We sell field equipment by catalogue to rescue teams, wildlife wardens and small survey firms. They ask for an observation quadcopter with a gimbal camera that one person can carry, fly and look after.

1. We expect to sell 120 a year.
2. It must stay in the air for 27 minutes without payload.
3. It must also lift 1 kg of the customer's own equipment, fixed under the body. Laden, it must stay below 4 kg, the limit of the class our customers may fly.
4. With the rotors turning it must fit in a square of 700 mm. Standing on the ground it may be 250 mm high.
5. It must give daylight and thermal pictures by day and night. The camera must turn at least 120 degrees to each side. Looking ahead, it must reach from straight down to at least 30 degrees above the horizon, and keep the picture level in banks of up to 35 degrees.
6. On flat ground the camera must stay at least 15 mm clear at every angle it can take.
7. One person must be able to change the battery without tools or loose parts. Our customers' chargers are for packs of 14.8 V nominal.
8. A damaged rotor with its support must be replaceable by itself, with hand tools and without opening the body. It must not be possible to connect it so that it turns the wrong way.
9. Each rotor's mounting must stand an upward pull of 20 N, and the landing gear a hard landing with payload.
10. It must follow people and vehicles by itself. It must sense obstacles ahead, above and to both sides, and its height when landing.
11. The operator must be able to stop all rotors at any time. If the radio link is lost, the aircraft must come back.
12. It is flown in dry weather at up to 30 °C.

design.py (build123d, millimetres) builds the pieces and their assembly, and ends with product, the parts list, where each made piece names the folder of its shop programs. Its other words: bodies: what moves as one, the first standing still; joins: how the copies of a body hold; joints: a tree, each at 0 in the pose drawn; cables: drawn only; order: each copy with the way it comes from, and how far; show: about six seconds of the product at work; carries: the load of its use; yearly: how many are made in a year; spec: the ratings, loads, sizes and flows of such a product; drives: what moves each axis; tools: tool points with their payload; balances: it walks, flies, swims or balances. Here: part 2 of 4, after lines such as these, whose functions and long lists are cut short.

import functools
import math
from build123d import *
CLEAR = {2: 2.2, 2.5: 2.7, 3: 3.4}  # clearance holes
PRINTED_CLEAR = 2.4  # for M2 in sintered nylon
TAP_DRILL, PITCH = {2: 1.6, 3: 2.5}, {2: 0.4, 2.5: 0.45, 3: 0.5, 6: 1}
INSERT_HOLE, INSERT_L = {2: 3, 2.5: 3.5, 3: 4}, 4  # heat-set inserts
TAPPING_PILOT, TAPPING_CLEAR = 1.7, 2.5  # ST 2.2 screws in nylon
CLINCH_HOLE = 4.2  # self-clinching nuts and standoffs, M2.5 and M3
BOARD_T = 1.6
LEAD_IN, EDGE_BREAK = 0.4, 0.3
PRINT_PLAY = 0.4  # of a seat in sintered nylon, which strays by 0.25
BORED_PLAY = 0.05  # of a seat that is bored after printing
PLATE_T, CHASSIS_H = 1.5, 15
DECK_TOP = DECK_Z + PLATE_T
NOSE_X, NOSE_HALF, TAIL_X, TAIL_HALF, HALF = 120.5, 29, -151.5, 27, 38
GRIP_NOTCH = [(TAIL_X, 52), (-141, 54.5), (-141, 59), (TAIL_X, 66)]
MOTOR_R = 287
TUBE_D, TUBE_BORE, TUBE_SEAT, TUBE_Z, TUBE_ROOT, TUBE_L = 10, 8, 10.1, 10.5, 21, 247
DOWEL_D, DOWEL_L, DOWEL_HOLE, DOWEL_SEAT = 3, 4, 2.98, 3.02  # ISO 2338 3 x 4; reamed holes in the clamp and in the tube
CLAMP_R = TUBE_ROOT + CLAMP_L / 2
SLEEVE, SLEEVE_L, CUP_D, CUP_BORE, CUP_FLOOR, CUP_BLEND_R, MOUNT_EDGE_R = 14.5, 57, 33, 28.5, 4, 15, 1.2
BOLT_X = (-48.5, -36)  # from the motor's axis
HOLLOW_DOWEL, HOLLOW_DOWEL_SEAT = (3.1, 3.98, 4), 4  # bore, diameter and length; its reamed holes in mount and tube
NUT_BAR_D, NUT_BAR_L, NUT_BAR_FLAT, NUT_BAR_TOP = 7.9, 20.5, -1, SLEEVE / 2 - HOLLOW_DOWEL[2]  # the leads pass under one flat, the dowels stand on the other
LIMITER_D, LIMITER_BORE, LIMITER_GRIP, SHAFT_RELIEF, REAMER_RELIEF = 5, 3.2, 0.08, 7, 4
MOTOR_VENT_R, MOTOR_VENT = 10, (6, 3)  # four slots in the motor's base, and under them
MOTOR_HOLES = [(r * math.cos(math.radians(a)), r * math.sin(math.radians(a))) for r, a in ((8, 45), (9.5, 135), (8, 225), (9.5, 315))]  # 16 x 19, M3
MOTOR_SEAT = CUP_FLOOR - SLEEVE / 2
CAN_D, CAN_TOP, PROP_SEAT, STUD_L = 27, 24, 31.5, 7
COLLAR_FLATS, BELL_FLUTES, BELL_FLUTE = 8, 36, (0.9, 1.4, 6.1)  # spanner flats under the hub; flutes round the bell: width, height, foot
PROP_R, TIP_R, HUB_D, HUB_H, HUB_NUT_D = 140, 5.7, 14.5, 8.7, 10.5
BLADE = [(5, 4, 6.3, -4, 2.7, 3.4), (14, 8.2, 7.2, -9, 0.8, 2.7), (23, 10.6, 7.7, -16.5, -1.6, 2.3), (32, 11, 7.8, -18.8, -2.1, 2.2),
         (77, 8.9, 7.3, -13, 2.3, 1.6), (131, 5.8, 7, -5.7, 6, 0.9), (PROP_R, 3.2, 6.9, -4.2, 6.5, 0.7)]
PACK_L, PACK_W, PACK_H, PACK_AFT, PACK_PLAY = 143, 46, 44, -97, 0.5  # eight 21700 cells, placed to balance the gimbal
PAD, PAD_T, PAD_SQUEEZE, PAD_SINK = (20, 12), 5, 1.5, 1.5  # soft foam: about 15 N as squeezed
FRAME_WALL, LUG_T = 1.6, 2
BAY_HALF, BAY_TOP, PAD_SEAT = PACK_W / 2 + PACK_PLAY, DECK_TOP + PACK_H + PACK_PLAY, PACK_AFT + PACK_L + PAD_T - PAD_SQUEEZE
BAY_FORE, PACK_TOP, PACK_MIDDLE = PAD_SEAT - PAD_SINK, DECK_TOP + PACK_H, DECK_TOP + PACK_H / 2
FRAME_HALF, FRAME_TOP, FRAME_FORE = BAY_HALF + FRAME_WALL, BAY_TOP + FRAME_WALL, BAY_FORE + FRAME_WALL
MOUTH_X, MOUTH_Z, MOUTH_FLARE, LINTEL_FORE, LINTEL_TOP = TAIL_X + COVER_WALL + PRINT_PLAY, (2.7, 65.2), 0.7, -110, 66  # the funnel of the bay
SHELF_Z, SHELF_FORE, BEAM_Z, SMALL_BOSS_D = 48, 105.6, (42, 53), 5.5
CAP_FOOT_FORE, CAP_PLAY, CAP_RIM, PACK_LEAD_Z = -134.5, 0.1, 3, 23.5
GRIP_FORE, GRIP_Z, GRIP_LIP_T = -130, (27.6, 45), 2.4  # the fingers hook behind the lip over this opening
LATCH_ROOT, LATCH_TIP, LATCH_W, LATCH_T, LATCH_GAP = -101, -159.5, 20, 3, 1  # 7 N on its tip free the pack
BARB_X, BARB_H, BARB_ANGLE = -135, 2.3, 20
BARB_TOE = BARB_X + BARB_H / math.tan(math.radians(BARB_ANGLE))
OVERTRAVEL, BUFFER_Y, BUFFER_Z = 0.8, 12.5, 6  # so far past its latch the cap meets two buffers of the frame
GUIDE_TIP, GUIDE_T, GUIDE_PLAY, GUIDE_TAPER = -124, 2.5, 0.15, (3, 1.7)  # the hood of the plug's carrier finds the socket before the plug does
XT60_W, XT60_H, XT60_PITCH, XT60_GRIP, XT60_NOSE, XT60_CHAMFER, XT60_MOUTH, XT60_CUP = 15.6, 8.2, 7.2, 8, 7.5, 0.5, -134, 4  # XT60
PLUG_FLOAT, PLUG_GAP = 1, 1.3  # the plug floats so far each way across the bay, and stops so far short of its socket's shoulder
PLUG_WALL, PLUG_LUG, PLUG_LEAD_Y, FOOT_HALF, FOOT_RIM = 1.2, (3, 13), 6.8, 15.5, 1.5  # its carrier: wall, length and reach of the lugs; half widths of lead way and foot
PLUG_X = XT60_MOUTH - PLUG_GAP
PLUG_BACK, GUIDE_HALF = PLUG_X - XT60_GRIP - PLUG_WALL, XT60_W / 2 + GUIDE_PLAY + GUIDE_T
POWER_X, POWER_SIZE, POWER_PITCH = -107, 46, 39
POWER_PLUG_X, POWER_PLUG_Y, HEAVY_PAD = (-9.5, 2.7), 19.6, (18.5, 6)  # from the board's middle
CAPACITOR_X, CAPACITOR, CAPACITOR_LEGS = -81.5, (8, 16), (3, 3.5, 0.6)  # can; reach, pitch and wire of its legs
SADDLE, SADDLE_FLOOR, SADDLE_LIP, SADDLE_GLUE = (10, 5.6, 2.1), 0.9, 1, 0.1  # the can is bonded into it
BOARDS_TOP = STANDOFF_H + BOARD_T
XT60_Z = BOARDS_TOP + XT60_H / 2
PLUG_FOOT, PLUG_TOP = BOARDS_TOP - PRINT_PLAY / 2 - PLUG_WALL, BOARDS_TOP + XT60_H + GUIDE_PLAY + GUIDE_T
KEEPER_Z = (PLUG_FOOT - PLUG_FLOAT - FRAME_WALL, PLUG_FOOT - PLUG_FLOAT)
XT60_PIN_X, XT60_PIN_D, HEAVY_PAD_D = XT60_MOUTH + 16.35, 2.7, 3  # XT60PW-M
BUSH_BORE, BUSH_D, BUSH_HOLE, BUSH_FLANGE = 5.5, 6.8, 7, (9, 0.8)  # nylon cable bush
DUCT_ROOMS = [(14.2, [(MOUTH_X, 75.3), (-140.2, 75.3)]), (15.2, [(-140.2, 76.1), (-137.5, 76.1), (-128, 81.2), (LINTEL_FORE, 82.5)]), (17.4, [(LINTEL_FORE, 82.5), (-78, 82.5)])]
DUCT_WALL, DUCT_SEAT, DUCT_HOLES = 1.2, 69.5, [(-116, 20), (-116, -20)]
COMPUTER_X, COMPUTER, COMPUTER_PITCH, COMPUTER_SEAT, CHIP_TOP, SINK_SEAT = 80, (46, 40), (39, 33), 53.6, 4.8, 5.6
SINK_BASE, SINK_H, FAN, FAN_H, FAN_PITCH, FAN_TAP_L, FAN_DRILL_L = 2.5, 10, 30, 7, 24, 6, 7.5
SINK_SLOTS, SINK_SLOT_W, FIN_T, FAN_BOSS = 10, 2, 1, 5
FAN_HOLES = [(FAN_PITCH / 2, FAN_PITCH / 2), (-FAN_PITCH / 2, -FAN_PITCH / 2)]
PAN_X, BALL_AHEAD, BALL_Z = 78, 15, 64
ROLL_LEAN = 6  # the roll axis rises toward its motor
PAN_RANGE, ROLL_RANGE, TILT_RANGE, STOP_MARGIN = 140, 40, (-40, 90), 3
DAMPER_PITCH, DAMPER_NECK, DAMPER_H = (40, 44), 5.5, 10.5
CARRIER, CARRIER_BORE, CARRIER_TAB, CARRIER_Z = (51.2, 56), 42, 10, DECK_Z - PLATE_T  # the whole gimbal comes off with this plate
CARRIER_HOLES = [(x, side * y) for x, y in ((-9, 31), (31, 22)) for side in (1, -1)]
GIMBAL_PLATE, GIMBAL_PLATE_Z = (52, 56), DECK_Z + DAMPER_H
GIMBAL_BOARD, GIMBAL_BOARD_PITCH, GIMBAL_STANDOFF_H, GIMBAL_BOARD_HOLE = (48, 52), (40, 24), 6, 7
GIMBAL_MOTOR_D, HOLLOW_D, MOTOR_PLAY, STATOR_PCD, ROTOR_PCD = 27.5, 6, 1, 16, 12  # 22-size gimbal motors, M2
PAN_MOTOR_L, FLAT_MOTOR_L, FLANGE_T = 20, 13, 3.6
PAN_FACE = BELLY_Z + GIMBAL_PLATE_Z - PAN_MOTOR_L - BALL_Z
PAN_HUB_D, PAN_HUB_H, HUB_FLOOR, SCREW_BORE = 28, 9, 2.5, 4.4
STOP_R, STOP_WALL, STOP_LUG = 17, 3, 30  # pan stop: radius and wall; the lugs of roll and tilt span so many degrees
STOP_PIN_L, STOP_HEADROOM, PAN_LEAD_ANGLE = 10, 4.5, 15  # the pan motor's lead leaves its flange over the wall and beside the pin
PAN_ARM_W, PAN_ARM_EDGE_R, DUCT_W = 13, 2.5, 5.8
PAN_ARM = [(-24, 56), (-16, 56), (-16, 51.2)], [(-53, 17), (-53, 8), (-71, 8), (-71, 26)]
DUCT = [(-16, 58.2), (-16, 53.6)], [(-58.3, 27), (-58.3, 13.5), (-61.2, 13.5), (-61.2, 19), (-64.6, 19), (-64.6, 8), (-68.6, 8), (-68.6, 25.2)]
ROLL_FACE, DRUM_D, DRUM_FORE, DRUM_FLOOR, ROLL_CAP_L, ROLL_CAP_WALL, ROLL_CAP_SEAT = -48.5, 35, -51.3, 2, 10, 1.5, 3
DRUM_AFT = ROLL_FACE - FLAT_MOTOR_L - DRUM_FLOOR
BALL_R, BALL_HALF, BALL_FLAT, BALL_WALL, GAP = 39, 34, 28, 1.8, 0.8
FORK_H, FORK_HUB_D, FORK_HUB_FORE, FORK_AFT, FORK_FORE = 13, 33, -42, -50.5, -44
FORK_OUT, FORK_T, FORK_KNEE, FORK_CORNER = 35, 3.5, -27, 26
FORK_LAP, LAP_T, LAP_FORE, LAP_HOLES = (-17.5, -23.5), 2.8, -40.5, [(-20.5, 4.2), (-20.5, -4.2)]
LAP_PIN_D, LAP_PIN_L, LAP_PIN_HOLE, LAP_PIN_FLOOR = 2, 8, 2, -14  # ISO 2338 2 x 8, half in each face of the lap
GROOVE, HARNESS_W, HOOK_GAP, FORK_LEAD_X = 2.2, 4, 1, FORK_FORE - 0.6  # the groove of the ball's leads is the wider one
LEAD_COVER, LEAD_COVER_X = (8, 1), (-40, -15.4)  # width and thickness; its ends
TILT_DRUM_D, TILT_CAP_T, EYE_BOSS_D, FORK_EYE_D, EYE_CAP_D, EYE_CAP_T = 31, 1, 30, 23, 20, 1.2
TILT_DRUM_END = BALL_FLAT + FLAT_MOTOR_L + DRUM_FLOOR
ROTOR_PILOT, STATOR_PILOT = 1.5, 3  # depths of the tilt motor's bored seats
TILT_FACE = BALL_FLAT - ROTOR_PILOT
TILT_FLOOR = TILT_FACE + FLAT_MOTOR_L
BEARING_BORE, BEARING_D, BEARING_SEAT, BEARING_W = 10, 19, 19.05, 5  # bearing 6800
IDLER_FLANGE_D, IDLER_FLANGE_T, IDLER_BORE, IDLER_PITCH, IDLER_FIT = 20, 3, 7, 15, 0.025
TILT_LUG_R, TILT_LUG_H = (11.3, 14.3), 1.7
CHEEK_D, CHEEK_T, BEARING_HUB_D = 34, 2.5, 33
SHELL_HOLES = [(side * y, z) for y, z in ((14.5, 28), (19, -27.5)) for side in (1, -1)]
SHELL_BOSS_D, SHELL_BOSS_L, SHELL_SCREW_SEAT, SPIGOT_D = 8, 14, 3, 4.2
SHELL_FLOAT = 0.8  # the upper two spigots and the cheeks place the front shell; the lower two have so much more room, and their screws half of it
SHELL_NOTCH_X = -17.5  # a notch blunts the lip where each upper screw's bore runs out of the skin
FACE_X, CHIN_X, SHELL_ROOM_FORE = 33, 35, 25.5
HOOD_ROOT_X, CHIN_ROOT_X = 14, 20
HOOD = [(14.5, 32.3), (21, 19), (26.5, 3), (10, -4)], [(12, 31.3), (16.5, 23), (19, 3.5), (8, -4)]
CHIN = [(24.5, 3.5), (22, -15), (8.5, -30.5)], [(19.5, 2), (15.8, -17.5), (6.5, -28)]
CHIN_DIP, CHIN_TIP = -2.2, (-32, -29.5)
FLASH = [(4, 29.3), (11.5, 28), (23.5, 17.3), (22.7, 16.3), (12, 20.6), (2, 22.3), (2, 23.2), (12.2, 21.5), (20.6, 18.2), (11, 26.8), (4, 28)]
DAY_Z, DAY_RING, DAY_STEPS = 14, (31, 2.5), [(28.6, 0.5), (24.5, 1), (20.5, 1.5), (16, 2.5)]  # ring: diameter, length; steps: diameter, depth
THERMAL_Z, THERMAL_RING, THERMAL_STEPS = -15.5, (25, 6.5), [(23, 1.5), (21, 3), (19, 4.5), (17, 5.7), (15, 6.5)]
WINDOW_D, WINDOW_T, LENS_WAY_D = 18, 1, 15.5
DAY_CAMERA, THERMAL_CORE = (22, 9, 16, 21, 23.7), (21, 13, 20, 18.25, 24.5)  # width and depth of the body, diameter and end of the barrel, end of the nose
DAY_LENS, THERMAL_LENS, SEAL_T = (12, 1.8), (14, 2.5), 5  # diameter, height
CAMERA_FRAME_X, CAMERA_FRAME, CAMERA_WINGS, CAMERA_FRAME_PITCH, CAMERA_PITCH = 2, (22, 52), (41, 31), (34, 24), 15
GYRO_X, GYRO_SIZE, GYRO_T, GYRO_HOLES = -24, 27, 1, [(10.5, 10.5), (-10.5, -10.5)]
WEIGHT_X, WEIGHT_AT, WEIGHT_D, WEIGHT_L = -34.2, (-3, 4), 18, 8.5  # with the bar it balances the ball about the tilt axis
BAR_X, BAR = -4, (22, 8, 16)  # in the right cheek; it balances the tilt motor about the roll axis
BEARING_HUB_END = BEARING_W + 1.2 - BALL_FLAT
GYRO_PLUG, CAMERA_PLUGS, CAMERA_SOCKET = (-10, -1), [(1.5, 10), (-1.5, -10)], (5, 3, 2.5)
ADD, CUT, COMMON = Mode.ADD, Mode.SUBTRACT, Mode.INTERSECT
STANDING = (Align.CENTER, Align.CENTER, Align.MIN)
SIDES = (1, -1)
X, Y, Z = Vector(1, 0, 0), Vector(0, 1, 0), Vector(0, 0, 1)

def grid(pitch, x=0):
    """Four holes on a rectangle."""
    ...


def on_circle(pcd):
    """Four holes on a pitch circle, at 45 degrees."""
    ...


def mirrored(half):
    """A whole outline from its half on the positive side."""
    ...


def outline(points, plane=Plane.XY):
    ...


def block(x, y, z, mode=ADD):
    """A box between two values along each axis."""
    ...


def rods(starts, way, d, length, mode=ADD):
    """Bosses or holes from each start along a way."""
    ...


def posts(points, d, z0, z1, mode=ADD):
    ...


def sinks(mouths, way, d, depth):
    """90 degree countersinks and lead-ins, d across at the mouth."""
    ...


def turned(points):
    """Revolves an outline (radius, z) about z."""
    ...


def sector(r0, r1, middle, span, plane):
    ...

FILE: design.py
def make_battery_cap():
    """The tail of the aircraft: it is bonded to the pack and carries its plug. The thumb presses the latch down, and two fingers draw it out by the lip."""
    half, inside, floor = PACK_W / 2, PACK_W / 2 - FRAME_WALL, DECK_TOP + CAP_PLAY
    back, rim_x, foot_z, step_z = TAIL_X + FRAME_WALL, PACK_AFT - FRAME_WALL, PLATE_T + PRINT_PLAY, GRIP_NOTCH[0][1]
    channel, spring_z = LATCH_W / 2 + LATCH_GAP, PACK_TOP - LATCH_T
    cage_aft, cage_z = PLUG_BACK - OVERTRAVEL, (KEEPER_Z[0], PLUG_TOP + PLUG_FLOAT)
    with BuildPart() as cap:
        block((TAIL_X, PACK_AFT), (-half, half), (floor, PACK_TOP))
        block((TAIL_X, back), (-FRAME_HALF, FRAME_HALF), (foot_z, PACK_TOP))
        extrude(outline(GRIP_NOTCH, Plane.XZ), amount=HALF, both=True, mode=CUT)
        # The foot meets the buffers, and cages the plug's carrier: its back wall pushes the plug home, and two grooves draw it out by the lugs
        block((back, CAP_FOOT_FORE), (-FOOT_HALF, FOOT_HALF), (KEEPER_Z[0], floor))
        for x, reach, z in (((cage_aft, GUIDE_TIP + PLUG_FLOAT), GUIDE_HALF + PLUG_FLOAT, cage_z), ((cage_aft, PLUG_BACK + PLUG_LUG[0] + PRINT_PLAY), PLUG_LUG[1] + PLUG_FLOAT, cage_z),
                            ((back, CAP_FOOT_FORE), FOOT_HALF - FOOT_RIM, KEEPER_Z)):
            block(x, (-reach, reach), z, CUT)
        # The room of the leads, under and ahead of the finger pocket
        low, wall_x = floor + FRAME_WALL, GRIP_FORE + FRAME_WALL
        extrude(outline([(back, low), (back, GRIP_Z[0] - FRAME_WALL), (wall_x, GRIP_Z[0] - FRAME_WALL), (wall_x, step_z - FRAME_WALL), (rim_x, step_z - FRAME_WALL), (rim_x, low)], Plane.XZ),
                amount=inside, both=True, mode=CUT)
        for side in SIDES:
            block((wall_x, rim_x), (side * (channel + FRAME_WALL), side * inside), (PACK_MIDDLE, PACK_TOP - FRAME_WALL), CUT)
        block((rim_x, PACK_AFT), (CAP_RIM - half, half - CAP_RIM), (DECK_TOP + CAP_RIM, step_z - CAP_RIM), CUT)
        block((back, PLUG_X - XT60_GRIP / 3), (-PLUG_LEAD_Y, PLUG_LEAD_Y), (KEEPER_Z[0], low), CUT)
        # Finger pocket
        block((TAIL_X + GRIP_LIP_T, GRIP_FORE), (-inside, inside), (GRIP_Z[0], step_z - FRAME_WALL), CUT)
        with BuildSketch(Plane.YZ.offset(TAIL_X)):
            with Locations((0, sum(GRIP_Z) / 2)):
                RectangleRounded(2 * (inside - 1), GRIP_Z[1] - GRIP_Z[0], 4)
        extrude(amount=GRIP_LIP_T, mode=CUT)
        # The latch springs from the front of its channel
        extrude(outline([(TAIL_X, step_z), (LATCH_ROOT, step_z), (LATCH_ROOT, PACK_TOP), (TAIL_X, PACK_TOP)], Plane.XZ), amount=channel, both=True, mode=CUT)
        with BuildSketch(Plane.XZ) as latch:
            add(outline([(LATCH_ROOT, PACK_TOP), (BARB_TOE, PACK_TOP), (BARB_X, PACK_TOP + BARB_H), (BARB_X, PACK_TOP), (LATCH_TIP, PACK_TOP), (LATCH_TIP, spring_z),
                         (LATCH_ROOT - LATCH_T, spring_z), (LATCH_ROOT, spring_z - LATCH_T / 2)]))
            fillet(latch.vertices().group_by(Axis.X)[0], LATCH_T / 3)
        extrude(amount=LATCH_W / 2, both=True)
    return cap.part


def make_plug_carrier():
    """Holds the battery plug and floats with it in the cap, so that the pack's weight never reaches the contacts"""
    plug_y, plug_z = (XT60_W + PRINT_PLAY) / 2, (XT60_H + PRINT_PLAY) / 2
    (taper_l, taper), hood_z = GUIDE_TAPER, BOARDS_TOP + 2
    with BuildPart() as carrier:
        block((PLUG_BACK, PLUG_X), (-GUIDE_HALF, GUIDE_HALF), (PLUG_FOOT, PLUG_TOP))
        block((PLUG_BACK, PLUG_BACK + PLUG_LUG[0]), (-PLUG_LUG[1], PLUG_LUG[1]), (PLUG_FOOT, PLUG_TOP))
        # The hood straddles the socket, and flares at its mouth
        block((PLUG_X, GUIDE_TIP), (-GUIDE_HALF, GUIDE_HALF), (hood_z, PLUG_TOP))
        rooms = [outline(mirrored([(GUIDE_HALF - GUIDE_T + flare, PLUG_FOOT), (GUIDE_HALF - GUIDE_T + flare, PLUG_TOP - GUIDE_T + flare)]), Plane.YZ.offset(x))
                 for x, flare in ((PLUG_X, 0), (GUIDE_TIP - taper_l, 0), (GUIDE_TIP, taper))]
        loft(rooms, ruled=True, mode=CUT)
        block((PLUG_X - XT60_GRIP, PLUG_X), (-plug_y, plug_y), (XT60_Z - plug_z, XT60_Z + plug_z), CUT)
        block((PLUG_BACK, PLUG_BACK + PLUG_LUG[0]), (PRINT_PLAY - PLUG_LEAD_Y, PLUG_LEAD_Y - PRINT_PLAY), (XT60_Z - 3, PLUG_TOP), CUT)  # way of the leads
    return carrier.part


def make_plug_keeper():
    """Shuts the carrier's cage from below, and covers the live ends of the plug"""
    half = FOOT_HALF - FOOT_RIM - PRINT_PLAY / 2
    with BuildPart() as keeper:
        block((TAIL_X + FRAME_WALL, CAP_FOOT_FORE - PRINT_PLAY), (-half, half), KEEPER_Z)
        chamfer(keeper.edges().filter_by(Axis.Z), LEAD_IN)
    return keeper.part


def make_capacitor_saddle():
    """Lies on the power board, whose front edge is at x = 0 and places it by a lip"""
    length, width, height = SADDLE
    seat_d = CAPACITOR[0] + 2 * SADDLE_GLUE
    with BuildPart() as saddle:
        block((-length, SADDLE_LIP), (-width / 2, width / 2), (0, height))
        block((0, SADDLE_LIP), (-width / 2, width / 2), (-SADDLE_LIP, 0))
        rods([(-length, 0, SADDLE_FLOOR + seat_d / 2)], X, seat_d, length + SADDLE_LIP, CUT)
    return saddle.part


def make_air_duct():
    """The blower draws all the air of the cover through the radio's fins and drives it out at the tail"""
    with BuildPart() as duct:
        for half, roof in DUCT_ROOMS:
            (aft, low), (fore, high) = roof[0], roof[-1]
            foot = (FRAME_TOP if aft >= LINTEL_FORE else LINTEL_TOP) + PRINT_PLAY
            extrude(outline([(aft, foot), *[(x, z + DUCT_WALL) for x, z in roof], (fore, foot)], Plane.XZ), amount=half + DUCT_WALL, both=True)
            if aft > MOUTH_X:  # the step to the narrower room behind
                block((aft - DUCT_WALL, aft), (-half - DUCT_WALL, half + DUCT_WALL), (LINTEL_TOP + PRINT_PLAY, low + DUCT_WALL))
        for x, y in DUCT_HOLES:
            block((x - SMALL_BOSS_D / 2, x + SMALL_BOSS_D / 2), (0, y), (DUCT_SEAT, DUCT_SEAT + FRAME_WALL))
        posts(DUCT_HOLES, SMALL_BOSS_D, DUCT_SEAT, DUCT_SEAT + FRAME_WALL)
        posts(DUCT_HOLES, TAPPING_CLEAR, DUCT_SEAT, DUCT_SEAT + FRAME_WALL, CUT)
        for half, roof in DUCT_ROOMS:
            extrude(outline([(roof[0][0], BAY_TOP), *roof, (roof[-1][0], BAY_TOP)], Plane.XZ), amount=half, both=True, mode=CUT)
        block((LINTEL_FORE, LINTEL_FORE + PRINT_PLAY), (-HALF, HALF), (BAY_TOP, LINTEL_TOP + PRINT_PLAY), CUT)
    return duct.part


def make_battery_pad():
    with BuildPart() as pad:
        with BuildSketch():
            RectangleRounded(*PAD, 2)
        extrude(amount=PAD_T)
    return pad.part


def motor_vents(z, play=0):
    with BuildSketch(Plane.XY.offset(z)) as slots:
        with PolarLocations(MOTOR_VENT_R, 4):
            SlotOverall(MOTOR_VENT[0] + play, MOTOR_VENT[1] + play, rotation=90)
    return slots.sketch


def make_motor_mount():
    """Its origin is where the axes of motor and tube cross. It is bonded to its tube, and two hollow dowels clock it there."""
    top, socket_end = SLEEVE / 2, TUBE_ROOT + TUBE_L - MOTOR_R
    with BuildPart() as mount:
        with BuildSketch() as top_view:
            Circle(CUP_D / 2)
            Rectangle(SLEEVE_L, SLEEVE, align=(Align.MAX, Align.CENTER))
            fillet([v for v in top_view.vertices() if -CUP_D / 2 < v.X < 0], CUP_BLEND_R)
        extrude(amount=top, both=True)
        fillet([e for e in mount.edges() if abs(e.center().Z) > top - 0.1 or e.center().X < 0.1 - SLEEVE_L], MOUNT_EDGE_R)
        posts([(0, 0)], CUP_BORE, MOTOR_SEAT, top, CUT)
        rods([(-SLEEVE_L, 0, 0)], X, TUBE_SEAT, SLEEVE_L + socket_end, CUT)
        sinks([(-SLEEVE_L, 0, 0)], X, TUBE_SEAT + 2 * LEAD_IN, LEAD_IN)
        rods([(socket_end, 0, 0)], -X, TUBE_SEAT + PRINT_PLAY, REAMER_RELIEF, CUT)
        rods([(socket_end, 0, 0)], X, TUBE_BORE, CUP_D / 2 - TUBE_D, CUT)  # way of the leads
        posts([(x, 0) for x in BOLT_X], HOLLOW_DOWEL_SEAT, 0, top, CUT)
        # The floor is open under the motor's slots, and its screws bear on brass limiters
        posts([(0, 0)], SHAFT_RELIEF, -top, top, CUT)
        extrude(motor_vents(-top, PRINT_PLAY), amount=CUP_FLOOR, mode=CUT)
        posts(MOTOR_HOLES, LIMITER_D - LIMITER_GRIP, -top, top, CUT)
    return mount.part


NUT_BAR_HOLES = [(NUT_BAR_L / 2 + x - sum(BOLT_X) / 2, 0) for x in BOLT_X]


def make_nut_bar():
    """Glued into the tube from x = 0; the two arm bolts draw it against their hollow dowels, and the motor's leads lie under its smooth flat"""
    with BuildPart() as bar:
        rods([(0, 0, 0)], X, NUT_BAR_D, NUT_BAR_L)
        chamfer(bar.edges().sort_by(Axis.X)[0], LEAD_IN)
        block((0, NUT_BAR_L), (-NUT_BAR_D, NUT_BAR_D), (-NUT_BAR_D, NUT_BAR_FLAT), CUT)
        block((0, NUT_BAR_L), (-NUT_BAR_D, NUT_BAR_D), (NUT_BAR_TOP, NUT_BAR_D), CUT)
        posts(NUT_BAR_HOLES, 3, NUT_BAR_FLAT, NUT_BAR_D, CUT)  # M3
    return bar.part


def sink_slots():
    """x and both ends of the cutter's runs between the fins; they stop short of the fan's screws."""
    runs, end, short = [], COMPUTER[1] / 2 + SINK_SLOT_W, (FAN_BOSS + SINK_SLOT_W) / 2
    for n in range(SINK_SLOTS):
        x = (n - (SINK_SLOTS - 1) / 2) * (SINK_SLOT_W + FIN_T)
        bosses = [y for hole_x, y in FAN_HOLES if abs(hole_x - x) < short]
        runs += [(x, -end, bosses[0] - short), (x, end, bosses[0] + short)] if bosses else [(x, -end, end)]
    return runs


FINS_HALF = (SINK_SLOTS * (SINK_SLOT_W + FIN_T) + FIN_T) / 2


def make_heat_sink():
    with BuildPart() as sink:
        Box(*COMPUTER, SINK_BASE, align=STANDING)
        Box(2 * FINS_HALF, COMPUTER[1], SINK_H, align=STANDING)
        with BuildSketch(Plane.XY.offset(SINK_BASE)):
            for x, start, stop in sink_slots():
                SlotCenterPoint((x, (start + stop) / 2), (x, stop), SINK_SLOT_W)
        extrude(amount=SINK_H, mode=CUT)
        posts(grid(COMPUTER_PITCH), CLEAR[2.5], 0, SINK_H, CUT)
        posts(FAN_HOLES, 2, SINK_H - FAN_TAP_L, SINK_H, CUT)  # M2
        posts(FAN_HOLES, TAP_DRILL[2], SINK_H - FAN_DRILL_L, SINK_H, CUT)
    return sink.part


def board(size, t, holes, d):
    """A bare circuit board."""
    with BuildPart() as laminate:
        with BuildSketch():
            RectangleRounded(*size, 2)
            with Locations(*holes):
                Circle(d / 2, mode=CUT)
        extrude(amount=t)
    return laminate.part


SOCKET_PADS = [(XT60_PIN_X - POWER_X, side * XT60_PITCH / 2) for side in SIDES]
HEAVY_PADS = [(HEAVY_PAD[0], side * HEAVY_PAD[1]) for side in SIDES]


def make_power_board():
    with BuildPart() as laminate:
        add(board((POWER_SIZE, POWER_SIZE), BOARD_T, grid(POWER_PITCH), 3.2))
        posts(SOCKET_PADS, XT60_PIN_D, 0, BOARD_T, CUT)
        posts(HEAVY_PADS, HEAVY_PAD_D, 0, BOARD_T, CUT)
    return laminate.part


def make_gimbal_board():
    with BuildPart() as laminate:
        add(board(GIMBAL_BOARD, BOARD_T, grid(GIMBAL_BOARD_PITCH), CLEAR[2.5]))
        posts([(0, 0)], GIMBAL_BOARD_HOLE, 0, BOARD_T, CUT)
    return laminate.part


def make_gyro_board():
    return board((GYRO_SIZE, GYRO_SIZE), GYRO_T, GYRO_HOLES, CLEAR[2.5])


# ---------------------------------------------------------------- Gimbal

LEAN = Rot(0, ROLL_LEAN, 0)
GIMBAL_CLINCHES = [*grid(GIMBAL_BOARD_PITCH), (STOP_R, 0)]  # four standoffs and the pin of the pan stop
RIGHT_RUN = [(0, -FORK_OUT + FORK_T - GROOVE / 2), (FORK_KNEE + 0.8, -FORK_OUT + FORK_T - GROOVE / 2), (FORK_LEAD_X, -FORK_CORNER + 1.8)]  # middle of the cable groove
LEFT_RUN = [(-12, 38.3), (FORK_LEAD_X, FORK_CORNER - 1.8)]
CAMERA_HOLES = [(side * CAMERA_PITCH / 2, side * CAMERA_PITCH / 2) for side in SIDES]
PAN_NOTCH = (GIMBAL_PLATE[0] / 2, GIMBAL_PLATE[0] / 2 * math.tan(math.radians(PAN_LEAD_ANGLE)))


def make_gimbal_carrier():
    """Lies under the deck and holds the dampers"""
    with BuildPart() as plate:
        with BuildSketch():
            RectangleRounded(*CARRIER, 5)
            for x, y in CARRIER_HOLES:
                SlotCenterPoint((min(x, DAMPER_PITCH[0] / 2), math.copysign(DAMPER_PITCH[1] / 2, y)), (x, y), CARRIER_TAB)
            for points, d in (([(0, 0)], CARRIER_BORE), (grid(DAMPER_PITCH), DAMPER_NECK), (CARRIER_HOLES, CLINCH_HOLE)):
                with Locations(*points):
                    Circle(d / 2, mode=CUT)
        extrude(amount=PLATE_T)
    return plate.part


def make_gimbal_plate():
    with BuildPart() as plate:
        with BuildSketch():
            RectangleRounded(*GIMBAL_PLATE, 6)
            with Locations(*[(0, side * GIMBAL_PLATE[1] / 2) for side in SIDES]):
                SlotOverall(DAMPER_PITCH[0] - 12, 22, mode=CUT)
            Circle(BUSH_HOLE / 2, mode=CUT)
            for points, d in ((grid(DAMPER_PITCH), DAMPER_NECK), (GIMBAL_CLINCHES, CLINCH_HOLE), (on_circle(STATOR_PCD), CLEAR[2])):
                with Locations(*points):
                    Circle(d / 2, mode=CUT)
            with Locations(PAN_NOTCH):  # notch for the pan motor's lead
                Circle(3, mode=CUT)
        extrude(amount=PLATE_T)
    return plate.part


def leaning(head, foot):
    """A side view whose foot leans with the roll axis."""
    return [*head, *[Vector(corner).rotate(Axis.Z, -ROLL_LEAN) for corner in foot]]


def make_pan_arm():
    """Hangs from the pan motor and holds the roll motor in its drum; the cables run in its duct."""
    hub, hub_z = [(-BALL_AHEAD, 0)], PAN_FACE - PAN_HUB_H
    rotor_holes = [(x - BALL_AHEAD, y) for x, y in on_circle(STATOR_PCD)]
    stop_span = 360 - 2 * (PAN_RANGE + STOP_MARGIN + math.degrees(math.asin(CLINCH_HOLE / 2 / STOP_R)))
    stop_foot, stop_inside, stop_outside = Plane((*hub[0], hub_z + 0.5)), STOP_R - STOP_WALL / 2, STOP_R + STOP_WALL / 2
    with BuildPart() as arm:
        with BuildSketch(Plane.XZ) as side_view:
            add(outline(leaning(*PAN_ARM)))
            fillet([v for v in side_view.vertices() if v.X < DRUM_AFT and v.Y > DRUM_D / 2], 6)
        extrude(amount=PAN_ARM_W / 2, both=True)
        fillet([e for e in arm.edges() if abs(e.center().Y) > 1 and e.length > PAN_ARM_W + 1 and e.center().X < PAN_ARM[0][0][0]], PAN_ARM_EDGE_R)
        with Locations(LEAN):
            rods([(DRUM_AFT, 0, 0)], -X, DRUM_D + PRINT_PLAY, ROLL_CAP_L + 1, CUT)  # room for the cap
            rods([(DRUM_AFT, 0, 0)], X, DRUM_D, DRUM_FORE - DRUM_AFT)
        posts(hub, PAN_HUB_D, hub_z, PAN_FACE)
        # The curved wall behind the motor, whose two ends meet the stop pin
        extrude(sector(PAN_HUB_D / 2 - 1, stop_outside, 180, stop_span, stop_foot), amount=PAN_HUB_H - 1, dir=Z)
        extrude(sector(stop_inside, stop_outside, 180, stop_span, stop_foot), amount=PAN_HUB_H - 0.5 + PAN_MOTOR_L - STOP_HEADROOM, dir=Z)
        extrude(outline(leaning(*DUCT), Plane.XZ), amount=DUCT_W / 2, both=True, mode=CUT)
        posts(hub, HOLLOW_D + 1, hub_z + 2.5, PAN_FACE, CUT)
        posts(rotor_holes, PRINTED_CLEAR, hub_z, PAN_FACE, CUT)
        posts(rotor_holes, SCREW_BORE, hub_z - 8, PAN_FACE - HUB_FLOOR, CUT)
        with Locations(LEAN):
            rods([(DRUM_FORE, 0, 0)], -X, GIMBAL_MOTOR_D + MOTOR_PLAY, DRUM_FORE - DRUM_AFT - DRUM_FLOOR, CUT)
            sinks([(DRUM_FORE, 0, 0)], -X, GIMBAL_MOTOR_D + MOTOR_PLAY + 2 * LEAD_IN, LEAD_IN)
            rods([(DRUM_AFT, 0, 0)], X, HOLLOW_D + 2, DRUM_FLOOR, CUT)
            rods([(DRUM_AFT, y, z) for y, z in on_circle(STATOR_PCD)], X, PRINTED_CLEAR, DRUM_FLOOR, CUT)
            # The roll motor's lead slides in along this groove, from the mouth to the duct
            block((DRUM_AFT + DRUM_FLOOR + 1, DRUM_FORE), (-GROOVE / 2 - 0.2, GROOVE / 2 + 0.2), (0, GIMBAL_MOTOR_D / 2 + GROOVE), CUT)
        mouth = Plane(LEAN * Plane.YZ.offset(DRUM_FORE).location)
        extrude(sector(GIMBAL_MOTOR_D / 2, DRUM_D, -90, 2 * (ROLL_RANGE + STOP_MARGIN) + STOP_LUG, mouth), amount=2.5, dir=-mouth.z_dir, mode=CUT)  # roll stop
    return arm.part

def make_roll_cap():
    """Its rim is at z = 0; +y is up on the gimbal."""
    screws = [point for point in on_circle(STATOR_PCD) if point[0] * point[1] > 0]
    with BuildPart() as cap:
        Cylinder(DRUM_D / 2, ROLL_CAP_L, align=STANDING)
        fillet(cap.edges().sort_by(Axis.Z)[-1], ROLL_CAP_WALL)
        posts([(0, 0)], DRUM_D - 2 * ROLL_CAP_WALL, 0, ROLL_CAP_L - ROLL_CAP_WALL, CUT)
        posts(screws, SCREW_BORE + 2, 0, ROLL_CAP_L)
        posts(screws, SCREW_BORE, ROLL_CAP_SEAT, ROLL_CAP_L, CUT)
        posts(screws, PRINTED_CLEAR, 0, ROLL_CAP_L, CUT)
        block((-DUCT_W / 2, DUCT_W / 2), (DRUM_D / 4 + 3, DRUM_D), (0, DRUM_AFT - DUCT[1][-1][0]), CUT)
    return cap.part


def cable_groove(run, width):
    """Cuts an open groove along a run of a fork's inner face."""
    with BuildSketch() as groove:
        for a, b in zip(run, run[1:]):
            SlotCenterPoint((Vector(a) + Vector(b)) / 2, b, GROOVE + 0.2)
    extrude(groove.sketch, amount=width / 2, both=True, mode=CUT)


def make_fork():
    """Hub on the roll motor, back, left arm and the drum of the tilt motor. The stator's seat, the lap and the bed of its pin are cut in one set-up."""
    drum_y, lap_x, groove_x = BALL_FLAT + GAP, FORK_AFT + LAP_T, FORK_LEAD_X - GROOVE / 2
    elbow_x, elbow_y = LEFT_RUN[0][0], LEFT_RUN[0][1] - GROOVE / 2
    with BuildPart() as fork:
        extrude(outline([(lap_x, FORK_LAP[1]), (lap_x, FORK_LAP[0]), (FORK_AFT, FORK_LAP[0]), (FORK_AFT, FORK_CORNER), (elbow_x, elbow_y + FORK_T + 0.5),
                         (elbow_x, elbow_y), (FORK_FORE, FORK_CORNER - 2.5), (FORK_FORE, FORK_LAP[1])]), amount=FORK_H / 2, both=True)
        block((FORK_FORE, LAP_FORE), (FORK_LAP[1], FORK_LAP[0] + 0.5), (-FORK_H / 2, FORK_H / 2))  # takes the screws of the right arm
        rods([(FORK_AFT, 0, 0)], X, FORK_HUB_D, FORK_HUB_FORE - FORK_AFT)
        rods([(0, drum_y, 0)], Y, TILT_DRUM_D, TILT_DRUM_END - drum_y)
        chamfer([e for e in fork.edges().filter_by(GeomType.CIRCLE) if abs(e.center().X - FORK_HUB_FORE) < 0.01], 1.2)
        extrude(sector((GIMBAL_MOTOR_D + MOTOR_PLAY) / 2, FORK_HUB_D / 2, -90, STOP_LUG, Plane.YZ.offset(FORK_AFT)), amount=2.5, dir=-X)  # roll stop
        # Seat of the roll motor's rotor
        rods([(FORK_AFT, 0, 0)], X, GIMBAL_MOTOR_D + PRINT_PLAY, ROLL_FACE - FORK_AFT, CUT)
        rods([(ROLL_FACE + HUB_FLOOR, 0, 0)], X, ROTOR_PCD + SCREW_BORE + 1, BALL_R, CUT)
        rods([(ROLL_FACE, 0, 0)], X, HOLLOW_D + 1, HUB_FLOOR, CUT)
        rods([(ROLL_FACE, y, z) for y, z in on_circle(ROTOR_PCD)], X, PRINTED_CLEAR, HUB_FLOOR, CUT)
        # Seat of the tilt motor's stator
        floor_holes = [(x, TILT_DRUM_END, z) for x, z in on_circle(STATOR_PCD)]
        rods([(0, drum_y, 0)], Y, GIMBAL_MOTOR_D + MOTOR_PLAY, TILT_FLOOR - STATOR_PILOT - drum_y, CUT)
        rods([(0, drum_y, 0)], Y, GIMBAL_MOTOR_D + BORED_PLAY, TILT_FLOOR - drum_y, CUT)
        sinks([(0, drum_y, 0)], Y, GIMBAL_MOTOR_D + MOTOR_PLAY + 2 * LEAD_IN, LEAD_IN)
        sinks([(0, TILT_FLOOR - STATOR_PILOT, 0)], Y, GIMBAL_MOTOR_D + 2 * LEAD_IN, LEAD_IN)
        rods(floor_holes, -Y, PRINTED_CLEAR, TILT_DRUM_END - TILT_FLOOR, CUT)
        sinks(floor_holes, -Y, 4.6, 1.2)
        rods([(0, TILT_DRUM_END, 0)], -Y, HOLLOW_D + 1, TILT_DRUM_END - TILT_FLOOR, CUT)
        # Cable grooves; the tilt motor's leads slip under a hook
        start, end = (Vector(point) for point in LEFT_RUN)
        with Locations(Plane((start + end) / 2, x_dir=end - start, z_dir=Z)):
            block((-1.5, 1.5), (-0.6, GROOVE), (HOOK_GAP - GROOVE / 2, GROOVE / 2 + 1.5))
        cable_groove(LEFT_RUN, GROOVE)
        block((-TILT_DRUM_D / 2 - 1, -TILT_DRUM_D / 4), (drum_y, LEFT_RUN[0][1] - 1), (-GROOVE / 2, GROOVE / 2), CUT)
        for y, width in ((LEFT_RUN[-1][1], GROOVE), (FORK_LAP[1], HARNESS_W)):
            block((groove_x, LAP_FORE), (0, y), (-width / 2, width / 2), CUT)
        # A ramp eases the ball's leads out of the roll shaft
        extrude(outline([(ROLL_FACE + 0.5, -HOLLOW_D / 2), (groove_x, -HOLLOW_D), (groove_x, -HOLLOW_D / 2)]), amount=HARNESS_W / 2, both=True, mode=CUT)
        rods([(lap_x, y, z) for y, z in LAP_HOLES], X, TAPPING_PILOT, LAP_FORE - lap_x, CUT)
        rods([(lap_x, FORK_LAP[1], 0)], Y, LAP_PIN_HOLE, LAP_PIN_FLOOR - FORK_LAP[1], CUT)
    return fork.part


def make_fork_arm():
    """The thin right arm of the fork. The seat of the idler shaft, the lap and the bed of its pin are cut in one set-up."""
    face, inner, lap_x = -BALL_FLAT - GAP, FORK_T - FORK_OUT, FORK_AFT + LAP_T
    root, shoulder = FORK_LAP[0] - PRINT_PLAY, FORK_LAP[1]
    screws = [(0, EYE_CAP_T - FORK_OUT, side * IDLER_PITCH / 2) for side in SIDES]
    with BuildPart() as arm:
        with BuildSketch() as top_view:
            add(outline([(0, -FORK_OUT), (FORK_KNEE, -FORK_OUT), (FORK_AFT, -FORK_CORNER), (FORK_AFT, root), (lap_x, root), (lap_x, shoulder),
                         (FORK_FORE, shoulder), (FORK_KNEE + 1, inner), (0, inner)]))
            fillet([v for v in top_view.vertices() if abs(v.X - FORK_KNEE) < 0.1], 12)
        extrude(amount=FORK_H / 2, both=True)
        with BuildSketch(Plane.XZ.offset(-inner)):  # the strap widens into its eye
            Circle(FORK_EYE_D / 2)
            add(outline([(-5, FORK_EYE_D / 2 - 1.2), (-14, FORK_H / 2), (-14, -FORK_H / 2), (-5, 1.2 - FORK_EYE_D / 2)]))
        extrude(amount=FORK_T)
        with Locations(Plane((0, face, 0), z_dir=-Y)):
            Cone(EYE_BOSS_D / 2, FORK_EYE_D / 2 + 1, face - inner, align=STANDING)
        extrude(sector(*TILT_LUG_R, 90, STOP_LUG, Plane.XZ.offset(-face)), amount=GAP + TILT_LUG_H, dir=Y)  # tilt stop
        rods([(0, face, 0)], -Y, IDLER_FLANGE_D + BORED_PLAY, IDLER_FLANGE_T, CUT)
        sinks([(0, face, 0)], -Y, IDLER_FLANGE_D + 2 * LEAD_IN, LEAD_IN)
        rods([(0, -FORK_OUT, 0)], Y, EYE_CAP_D + PRINT_PLAY, EYE_CAP_T, CUT)
        rods([(0, -FORK_OUT, 0)], Y, IDLER_BORE, FORK_T, CUT)
        rods(screws, Y, PRINTED_CLEAR, FORK_T, CUT)
        sinks(screws, Y, 4.6, 1.2)
        # The ball's leads are laid in from the side: the groove is open all along, and runs out through the boss
        cable_groove(RIGHT_RUN, HARNESS_W)
        block((-EYE_BOSS_D / 2 - 1, 0), (inner - GROOVE / 2, face), (-HARNESS_W / 2, HARNESS_W / 2), CUT)
        rods([(FORK_AFT, y, z) for y, z in LAP_HOLES], X, TAPPING_CLEAR, LAP_T, CUT)
        rods([(lap_x, shoulder, 0)], Y, LAP_PIN_HOLE, root - shoulder, CUT)
    return arm.part


def make_lead_cover():
    """Shuts the groove of the right arm once the leads lie in it; its nose fills the slot in the boss"""
    (width, t), (aft, fore), inner = LEAD_COVER, LEAD_COVER_X, FORK_T - FORK_OUT
    knee, nose = FORK_KNEE + 1, (HARNESS_W - PRINT_PLAY) / 2
    rise = (FORK_LAP[1] - inner) * (aft - knee) / (FORK_FORE - knee)
    with BuildPart() as cover:
        extrude(outline([(aft, inner + rise), (knee, inner), (fore, inner), (fore, inner + t), (knee, inner + t), (aft, inner + rise + t)]), amount=width / 2, both=True)
        block((fore - t, -IDLER_FLANGE_D / 2 - PRINT_PLAY), (inner, -BALL_FLAT - GAP - PRINT_PLAY / 2), (-nose, nose))
    return cover.part


def make_drum_cap():
    with BuildPart() as cap:
        Cylinder(TILT_DRUM_D / 2, TILT_CAP_T, align=STANDING)
        fillet(cap.edges().sort_by(Axis.Z)[-1], 0.6)
        posts([(0, 0)], HOLLOW_D + 1 - PRINT_PLAY, 0.5 - DRUM_FLOOR, 0)  # pilot
    return cap.part


def make_eye_cap():
    with BuildPart() as cap:
        Cylinder(EYE_CAP_D / 2, EYE_CAP_T, align=STANDING)
        chamfer(cap.edges().sort_by(Axis.Z)[0], 0.3)
    return cap.part


IDLER_L = IDLER_FLANGE_T + GAP + BEARING_W
IDLER_HOLES = [(0, side * IDLER_PITCH / 2) for side in SIDES]


def make_idler_shaft():
    """Hollow stub on which the 6800 bearing floats; the tilt motor alone places the ball along its axis"""
    seat_r = (BEARING_BORE - IDLER_FIT) / 2
    with BuildPart() as shaft:
        turned([(0, 0), (IDLER_FLANGE_D / 2, 0), (IDLER_FLANGE_D / 2, IDLER_FLANGE_T), (seat_r, IDLER_FLANGE_T), (seat_r, IDLER_L - LEAD_IN), (seat_r - LEAD_IN, IDLER_L), (0, IDLER_L)])
        posts([(0, 0)], IDLER_BORE, 0, IDLER_L, CUT)
        sinks([(0, 0, 0)], Z, IDLER_BORE + 2 * LEAD_IN, LEAD_IN)
        sinks([(0, 0, IDLER_L)], -Z, IDLER_BORE + 2 * LEAD_IN, LEAD_IN)
        posts(IDLER_HOLES, 2, 0, IDLER_FLANGE_T, CUT)  # M2
    return shaft.part


@functools.cache
def ball(wall):
    """The body of the camera ball about the tilt axis, or with a wall the room inside it."""
    with BuildPart() as body:
        with BuildSketch():
            Ellipse(BALL_R - wall, BALL_HALF - wall)
            Rectangle(2 * BALL_R, 2 * (BALL_FLAT - wall), align=(Align.MAX, Align.CENTER), mode=COMMON)
        revolve(axis=Axis.Y)
    return body.part


def make_rear_shell():
    """Carries the cameras; the tilt motor drives its left cheek, and the bearing sits in its right one."""
    frame_holes, everywhere = grid(CAMERA_FRAME_PITCH), (-2 * BALL_R, 2 * BALL_R)
    inside = TILT_FACE - CHEEK_T
    with BuildPart() as room:
        add(ball(BALL_WALL))
        rods([(0, y, z) for y, z in SHELL_HOLES + frame_holes], -X, SMALL_BOSS_D + 1, BALL_R, CUT)
        rods([(GYRO_X, y, z) for y, z in grid(2 * GYRO_HOLES[0][0]) if y > 0 or z < 0], -X, SMALL_BOSS_D - 0.5, BALL_R, CUT)
        block((-BALL_R, WEIGHT_X), everywhere, everywhere, CUT)  # the balance weight sits on this flat, between three posts
        block((-BALL_R, -BEARING_D / 2), (-BALL_R, BEARING_HUB_END), (-BAR[2] / 2 - 1, BAR[2] / 2 + 1), CUT)  # and the bar on this one
    with BuildPart() as shell:
        add(ball(0))
        block((0, 2 * BALL_R), everywhere, everywhere, CUT)
        add(room.part, mode=CUT)
        rods([(0, y, z) for y, z in SHELL_HOLES], -X, SHELL_BOSS_D - 0.2, SHELL_BOSS_L)
        rods([(0, y, z) for y, z in frame_holes], X, SMALL_BOSS_D, CAMERA_FRAME_X)
        rods([(0, inside, 0)], Y, CHEEK_D, BALL_FLAT - inside)
        rods([(0, BALL_FLAT, 0)], -Y, GIMBAL_MOTOR_D + BORED_PLAY, ROTOR_PILOT, CUT)
        sinks([(0, BALL_FLAT, 0)], -Y, GIMBAL_MOTOR_D + 2 * EDGE_BREAK, EDGE_BREAK)
        rods([(0, -BALL_FLAT, 0)], Y, CHEEK_D, CHEEK_T)
        rods([(0, -BALL_FLAT, 0)], Y, BEARING_HUB_D, BEARING_HUB_END + BALL_FLAT)
        rods([(0, -BALL_FLAT, 0)], Y, BEARING_SEAT, BEARING_W, CUT)
        rods([(0, -BALL_FLAT, 0)], Y, BEARING_D - 1.8, BEARING_W + 2, CUT)
        sinks([(0, -BALL_FLAT, 0)], Y, BEARING_D + 2 * LEAD_IN, LEAD_IN)
        rods([(x, inside, z) for x, z in on_circle(ROTOR_PCD)], Y, PRINTED_CLEAR, CHEEK_T, CUT)
        # Groove of the tilt stop
        span = TILT_RANGE[1] - TILT_RANGE[0] + 2 * STOP_MARGIN + STOP_LUG
        extrude(sector(TILT_LUG_R[0] - PRINT_PLAY, TILT_LUG_R[1] + PRINT_PLAY, 90 + sum(TILT_RANGE) / 2 - ROLL_LEAN, span, Plane.XZ.offset(BALL_FLAT)),
                amount=TILT_LUG_H + PRINT_PLAY, dir=Y, mode=CUT)
        for pair, more in ((SHELL_HOLES[:2], 0), (SHELL_HOLES[2:], SHELL_FLOAT)):
            rods([(0, y, z) for y, z in pair], -X, TAPPING_CLEAR + more / 2, BALL_R, CUT)
            rods([(0, y, z) for y, z in pair], -X, SPIGOT_D + PRINT_PLAY + more, 1 + PRINT_PLAY, CUT)
        rods([(-SHELL_SCREW_SEAT, y, z) for y, z in SHELL_HOLES], -X, SCREW_BORE + 0.2, BALL_R, CUT)
        for y, z in SHELL_HOLES[:2]:
            rods([(SHELL_NOTCH_X, y, z)], (0, y, z), SCREW_BORE, SCREW_BORE, CUT)
        rods([(CAMERA_FRAME_X, y, z) for y, z in frame_holes], -X, TAPPING_PILOT, 7, CUT)
        rods([(GYRO_X, y, z) for y, z in GYRO_HOLES], -X, TAPPING_PILOT, 6.5, CUT)
    return shell.part


def chin_section(half, tip, x):
    corner, cheek, jaw = half
    with BuildSketch(Plane.YZ.offset(x)) as sketch:
        with BuildLine():
            ThreePointArc(corner, (0, CHIN_DIP), (-corner[0], corner[1]))
            Spline(corner, cheek, jaw, (0, tip), *[(-y, z) for y, z in (jaw, cheek, corner)])
        make_face()
    return sketch.sketch


def make_front_shell():
    everywhere = (-2 * BALL_R, 2 * BALL_R)
    with BuildPart() as room:
        add(ball(BALL_WALL))
        block((SHELL_ROOM_FORE, 2 * BALL_R), everywhere, everywhere, CUT)
        rods([(0, y, z) for y, z in SHELL_HOLES], X, SMALL_BOSS_D, BALL_R, CUT)
    with BuildPart() as flash:
        for side in SIDES:
            extrude(outline([(x, side * z) for x, z in FLASH], Plane.XZ), amount=BALL_HALF, both=True)
        block(everywhere, (-HOOD[0][1][0] + 2, HOOD[0][1][0] - 2), everywhere, CUT)
        add(ball(0.5), mode=CUT)
    with BuildPart() as shell:
        add(ball(0))
        block((0, FACE_X - 1), everywhere, everywhere, COMMON)
        add(flash.part, mode=CUT)
        loft([outline(mirrored(half), Plane.YZ.offset(x)) for half, x in zip(HOOD, (HOOD_ROOT_X, FACE_X))])
        loft([chin_section(*row) for row in zip(CHIN, CHIN_TIP, (CHIN_ROOT_X, CHIN_X))])
        add(room.part, mode=CUT)
        rods([(0, -BALL_HALF, 0)], Y, CHEEK_D + PRINT_PLAY, 2 * BALL_HALF, CUT)
        rods([(0, y, z) for y, z in SHELL_HOLES], -X, SPIGOT_D, 1)
        rods([(-1, y, z) for y, z in SHELL_HOLES], X, TAPPING_PILOT, 9, CUT)
        # Seats of the lens rings and of the daylight window
        for x, z, (d, length) in ((FACE_X, DAY_Z, DAY_RING), (CHIN_X, THERMAL_Z, THERMAL_RING)):
            rods([(x - length, 0, z)], X, d + PRINT_PLAY, BALL_R, CUT)
            rods([(x, 0, z)], -X, LENS_WAY_D, x - SHELL_ROOM_FORE + 4, CUT)
        rods([(FACE_X - DAY_RING[1], 0, DAY_Z)], -X, WINDOW_D + PRINT_PLAY, WINDOW_T, CUT)
    return shell.part


def lens_ring(size, steps):
    """A stepped ring that shades a lens; its face is at z = 0."""
    with BuildPart() as ring:
        posts([(0, 0)], size[0], -size[1], 0)
        chamfer(ring.edges().sort_by(Axis.Z)[-1], EDGE_BREAK)
        for d, depth in steps:
            posts([(0, 0)], d, -depth, 0, CUT)
    return ring.part


def make_daylight_ring():
    return lens_ring(DAY_RING, DAY_STEPS)


def make_thermal_ring():
    return lens_ring(THERMAL_RING, THERMAL_STEPS)


def make_balance_weight():
    with BuildPart() as weight:
        Cylinder(WEIGHT_D / 2, WEIGHT_L, align=STANDING)
        chamfer(weight.edges().sort_by(Axis.Z)[-1], LEAD_IN)
    return weight.part


def make_balance_bar():
    with BuildPart() as bar:
        Box(*BAR, align=(Align.MAX, Align.MIN, Align.CENTER))
    return bar.part


def make_lens_seal():
    """Foam ring between the thermal core's barrel and the shell, squeezed by a quarter"""
    with BuildPart() as seal:
        posts([(0, 0)], THERMAL_CORE[2] + 4, 0, SEAL_T)
        posts([(0, 0)], LENS_WAY_D - 1, 0, SEAL_T, CUT)
    return seal.part


def make_camera_frame():
    """x is across the ball and y up"""
    with BuildPart() as plate:
        with BuildSketch() as face:
            Rectangle(*CAMERA_FRAME)
            Rectangle(*CAMERA_WINGS)
            fillet(face.vertices(), 2)
            with Locations(*grid(CAMERA_FRAME_PITCH)):
                Circle(TAPPING_CLEAR / 2, mode=CUT)
            with Locations(*[(x, z + y) for z in (DAY_Z, THERMAL_Z) for x, y in CAMERA_HOLES]):
                Circle(CLEAR[2] / 2, mode=CUT)
            with Locations(*CAMERA_PLUGS):
                SlotOverall(8, 5, mode=CUT)
        extrude(amount=PLATE_T)
    return plate.part


# ---------------------------------------------------------------- Bought parts


def make_arm_tube():
    """Roll-wrapped carbon tube from x = 0. It is bought cut, with its three holes reamed in one jig, as the shop cuts no carbon"""
    with BuildPart() as tube:
        rods([(0, 0, 0)], X, TUBE_D, TUBE_L)
        rods([(0, 0, 0)], X, TUBE_BORE, TUBE_L, CUT)
        posts([(MOTOR_R + x - TUBE_ROOT, 0) for x in BOLT_X], HOLLOW_DOWEL_SEAT, 0, TUBE_D, CUT)
        posts([(CLAMP_R - TUBE_ROOT, 0)], DOWEL_SEAT, -TUBE_D, 0, CUT)
    return tube.part


MOTOR_BASE_H, BEARING_TUBE_D, STATOR_Z, MOTOR_BEARING_Z = 4.3, 11, (6, 22), (1.5, 17.5)


def make_motor_base():
    with BuildPart() as base:
        posts([(0, 0)], CAN_D, 0, MOTOR_BASE_H)
        extrude(motor_vents(0), amount=MOTOR_BASE_H, mode=CUT)
        posts([(0, 0)], BEARING_TUBE_D, 0, MOTOR_BEARING_Z[1] + 4)
        posts([(0, 0)], 7.8, 0, CAN_TOP, CUT)
        posts([(0, 0)], 9, 0, MOTOR_BEARING_Z[0] + 4, CUT)
        posts([(0, 0)], 9, MOTOR_BEARING_Z[1], CAN_TOP, CUT)
        posts(MOTOR_HOLES, 3, 0, MOTOR_BASE_H, CUT)
    return base.part


def make_motor_stator():
    """Twelve wound teeth, 22 x 16."""
    height, middle = STATOR_Z[1] - STATOR_Z[0], sum(STATOR_Z) / 2
    with BuildPart() as stator:
        with BuildSketch(Plane.YZ.offset(BEARING_TUBE_D / 2 + 0.5)):
            with Locations((0, middle)):
                SlotOverall(height + 2, 3, rotation=90)
        coil = extrude(amount=4)
        with PolarLocations(0, 12):
            add(coil)
        with BuildSketch(Plane.XY.offset(STATOR_Z[0])):
            Circle(11)
            Circle(9.8, mode=CUT)
            with PolarLocations(10.5, 12, 15):
                Rectangle(3, 1.2, mode=CUT)
            Circle(BEARING_TUBE_D / 2 + 1.2)
            Circle(BEARING_TUBE_D / 2, mode=CUT)
        extrude(amount=height)
    return stator.part


def make_motor_bell():
    """Open-topped can with fourteen magnets."""
    r = CAN_D / 2
    with BuildPart() as bell:
        turned([(r, MOTOR_BASE_H + 0.7), (r, CAN_TOP - 0.5), (r - 0.8, CAN_TOP), (5.5, CAN_TOP + 2.5), (2, CAN_TOP + 2.5), (2, CAN_TOP - 2), (3.5, CAN_TOP - 2),
                (4.5, CAN_TOP + 1.2), (r - 1.2, CAN_TOP - 1.1), (r - 1.2, MOTOR_BASE_H + 0.7)])
        with BuildSketch(Plane.XY.offset(STATOR_Z[0])):
            with PolarLocations(11.9, 14):
                Rectangle(1.3, 4)
        extrude(amount=STATOR_Z[1] - STATOR_Z[0])
        for angle in range(0, 360, 72):
            extrude(sector(6.5, 11.3, angle, 52, Plane.XY.offset(CAN_TOP - 1.5)), amount=5, dir=Z, mode=CUT)
        with BuildSketch(Plane.XY.offset(MOTOR_BASE_H + BELL_FLUTE[2])):
            with PolarLocations(r + 0.2, BELL_FLUTES):
                Circle(BELL_FLUTE[0] / 2)
        extrude(amount=BELL_FLUTE[1], mode=CUT)
    return bell.part


def make_motor_shaft():
    """With its clip and the M6 propeller stud."""
    clip, collar = MOTOR_BEARING_Z[0], CAN_TOP + 2.5
    with BuildPart() as shaft:
        turned([(0, 0.3), (1.99, 0.3), (1.99, clip - 0.65), (2.8, clip - 0.65), (2.8, clip - 0.05), (1.99, clip - 0.05), (1.99, CAN_TOP - 2), (2, CAN_TOP - 2), (2, collar),
                (5.5, collar), (5.5, collar + 2), (4.5, collar + 3), (4.5, PROP_SEAT), (3, PROP_SEAT), (3, PROP_SEAT + STUD_L), (0, PROP_SEAT + STUD_L)])
        for side in SIDES:
            block((-CAN_D / 2, CAN_D / 2), (side * COLLAR_FLATS / 2, side * CAN_D / 2), (collar + 1, PROP_SEAT), CUT)
    return shaft.part


def aerofoil(r, hand):
    """The blade's section at a radius."""
    inner, outer = next(pair for pair in zip(BLADE, BLADE[1:]) if r <= pair[1][0])
    _, lead_y, lead_z, trail_y, trail_z, t = (a + (b - a) * (r - inner[0]) / (outer[0] - inner[0]) for a, b in zip(inner, outer))
    lead, chord = Vector(hand * lead_y, lead_z), Vector(hand * (trail_y - lead_y), trail_z - lead_z)
    up = Vector(chord.Y, -chord.X).normalized() * (hand * t)
    back, belly = ([lead + chord * u + up * h for u, h in zip((0, 0.03, 0.45, 1), heights)] for heights in ((0.08, 0.8, 1.1, 0.1), (-0.08, -0.45, 0, -0.1)))
    with BuildSketch(Plane.YZ.offset(r)) as sketch:
        with BuildLine():
            Bezier(*back)
            Bezier(*belly)
            Line(back[0], belly[0])
            Line(back[-1], belly[-1])
        make_face()
    return sketch.sketch


def make_propeller(hand):
    """11 x 4.5 inch; hand 1 turns anticlockwise."""
    with BuildPart() as propeller:
        loft([aerofoil(r, hand) for r in range(BLADE[0][0], PROP_R + 1, 9)])
        with BuildSketch():  # rounds the tip
            with Locations((PROP_R - TIP_R - 0.1, hand * (BLADE[-1][1] + BLADE[-1][3]) / 2)):
                Rectangle(2 * TIP_R, 4 * TIP_R, align=(Align.MIN, Align.CENTER))
                Circle(TIP_R, mode=CUT)
        extrude(amount=HUB_H, mode=CUT)
        add(propeller.part.rotate(Axis.Z, 180))
        turned([(0, 0), (HUB_D / 2 - 1, 0), (HUB_D / 2, 3), (HUB_D / 2, HUB_H - 0.5), (HUB_D / 2 - 0.5, HUB_H), (0, HUB_H)])
        posts([(0, 0)], HUB_NUT_D, -1, HUB_H + 1, CUT)
    return propeller.part


def make_hub_nut():
    with BuildPart() as nut:
        posts([(0, 0)], HUB_NUT_D, 0, HUB_H)
        posts([(0, 0)], 6, 0, STUD_L + 0.8, CUT)
    return nut.part


def make_gimbal_rotor(length, pcd):
    """Its mounting face is at z = 0; the hollow shaft runs through the stator."""
    r = GIMBAL_MOTOR_D / 2
    with BuildPart() as rotor:
        turned([(HOLLOW_D / 2, 0), (r - 0.4, 0), (r, 0.4), (r, length - 4), (r - 2, length - 4), (r - 2, 3.5), (4, 3.5), (4, length - 1.2), (5, length - 1.2),
                (5, length - 0.3), (HOLLOW_D / 2, length - 0.3)])
        posts(on_circle(pcd), 2, 0, 3.5, CUT)
    return rotor.part


def make_gimbal_stator(length):
    r = GIMBAL_MOTOR_D / 2
    with BuildPart() as stator:
        turned([(4.02, 3.55), (4.8, 3.55), (4.8, 4.2), (r - 2.4, 4.2), (r - 2.4, length - FLANGE_T), (r, length - FLANGE_T), (r, length - 0.4), (r - 0.4, length), (5.3, length),
                (5.3, length - 1.25), (4.02, length - 1.25)])
        posts(on_circle(STATOR_PCD), 2, length - 4, length, CUT)
    return stator.part


def make_ring(bore, d, length):
    """A bearing or one of its rings, a liner, a washer or a standoff."""
    with BuildPart() as ring:
        posts([(0, 0)], d, 0, length)
        posts([(0, 0)], bore, 0, length, CUT)
    return ring.part


def make_insert(d):
    with BuildPart() as insert:
        posts([(0, 0)], INSERT_HOLE[d], -INSERT_L, 0)
        posts([(0, 0)], d, -INSERT_L, 0, CUT)
    return insert.part


def make_limiter():
    """Straight-knurled sleeve, as long as the cup's floor is thick."""
    with BuildPart() as limiter:
        with BuildSketch():
            Circle(LIMITER_D / 2)
            Circle(LIMITER_BORE / 2, mode=CUT)
            with PolarLocations(LIMITER_D / 2, 12):
                Circle(0.2, mode=CUT)
        extrude(amount=CUP_FLOOR)
    return limiter.part


def make_bush():
    """The flange lies above z = 0."""
    with BuildPart() as bush:
        posts([(0, 0)], BUSH_D, -PLATE_T, 0)
        posts([(0, 0)], BUSH_FLANGE[0], 0, BUSH_FLANGE[1])
        posts([(0, 0)], BUSH_BORE, -PLATE_T, BUSH_FLANGE[1], CUT)
    return bush.part


def make_damper():
    """Hollow silicone ball; the carrier's top is at z = 0."""
    neck, top = DAMPER_NECK / 2, DAMPER_H
    with BuildPart() as damper:
        with BuildSketch(Plane.XZ):
            with BuildLine():
                Polyline((3.7, 0), (neck, 0), (neck, -PLATE_T), (3.7, -PLATE_T), (3.2, -PLATE_T - 1.2), (1.5, -PLATE_T - 1.2), (1.5, 1))
                ThreePointArc((1.5, 1), (4, top / 2), (1.5, top - 1))
                Polyline((1.5, top - 1), (1.5, top + PLATE_T + 1.2), (3.2, top + PLATE_T + 1.2), (3.7, top + PLATE_T), (neck, top + PLATE_T), (neck, top), (3.7, top))
                ThreePointArc((3.7, top), (5.5, top / 2), (3.7, 0))
            make_face()
        revolve(axis=Axis.Z)
    return damper.part
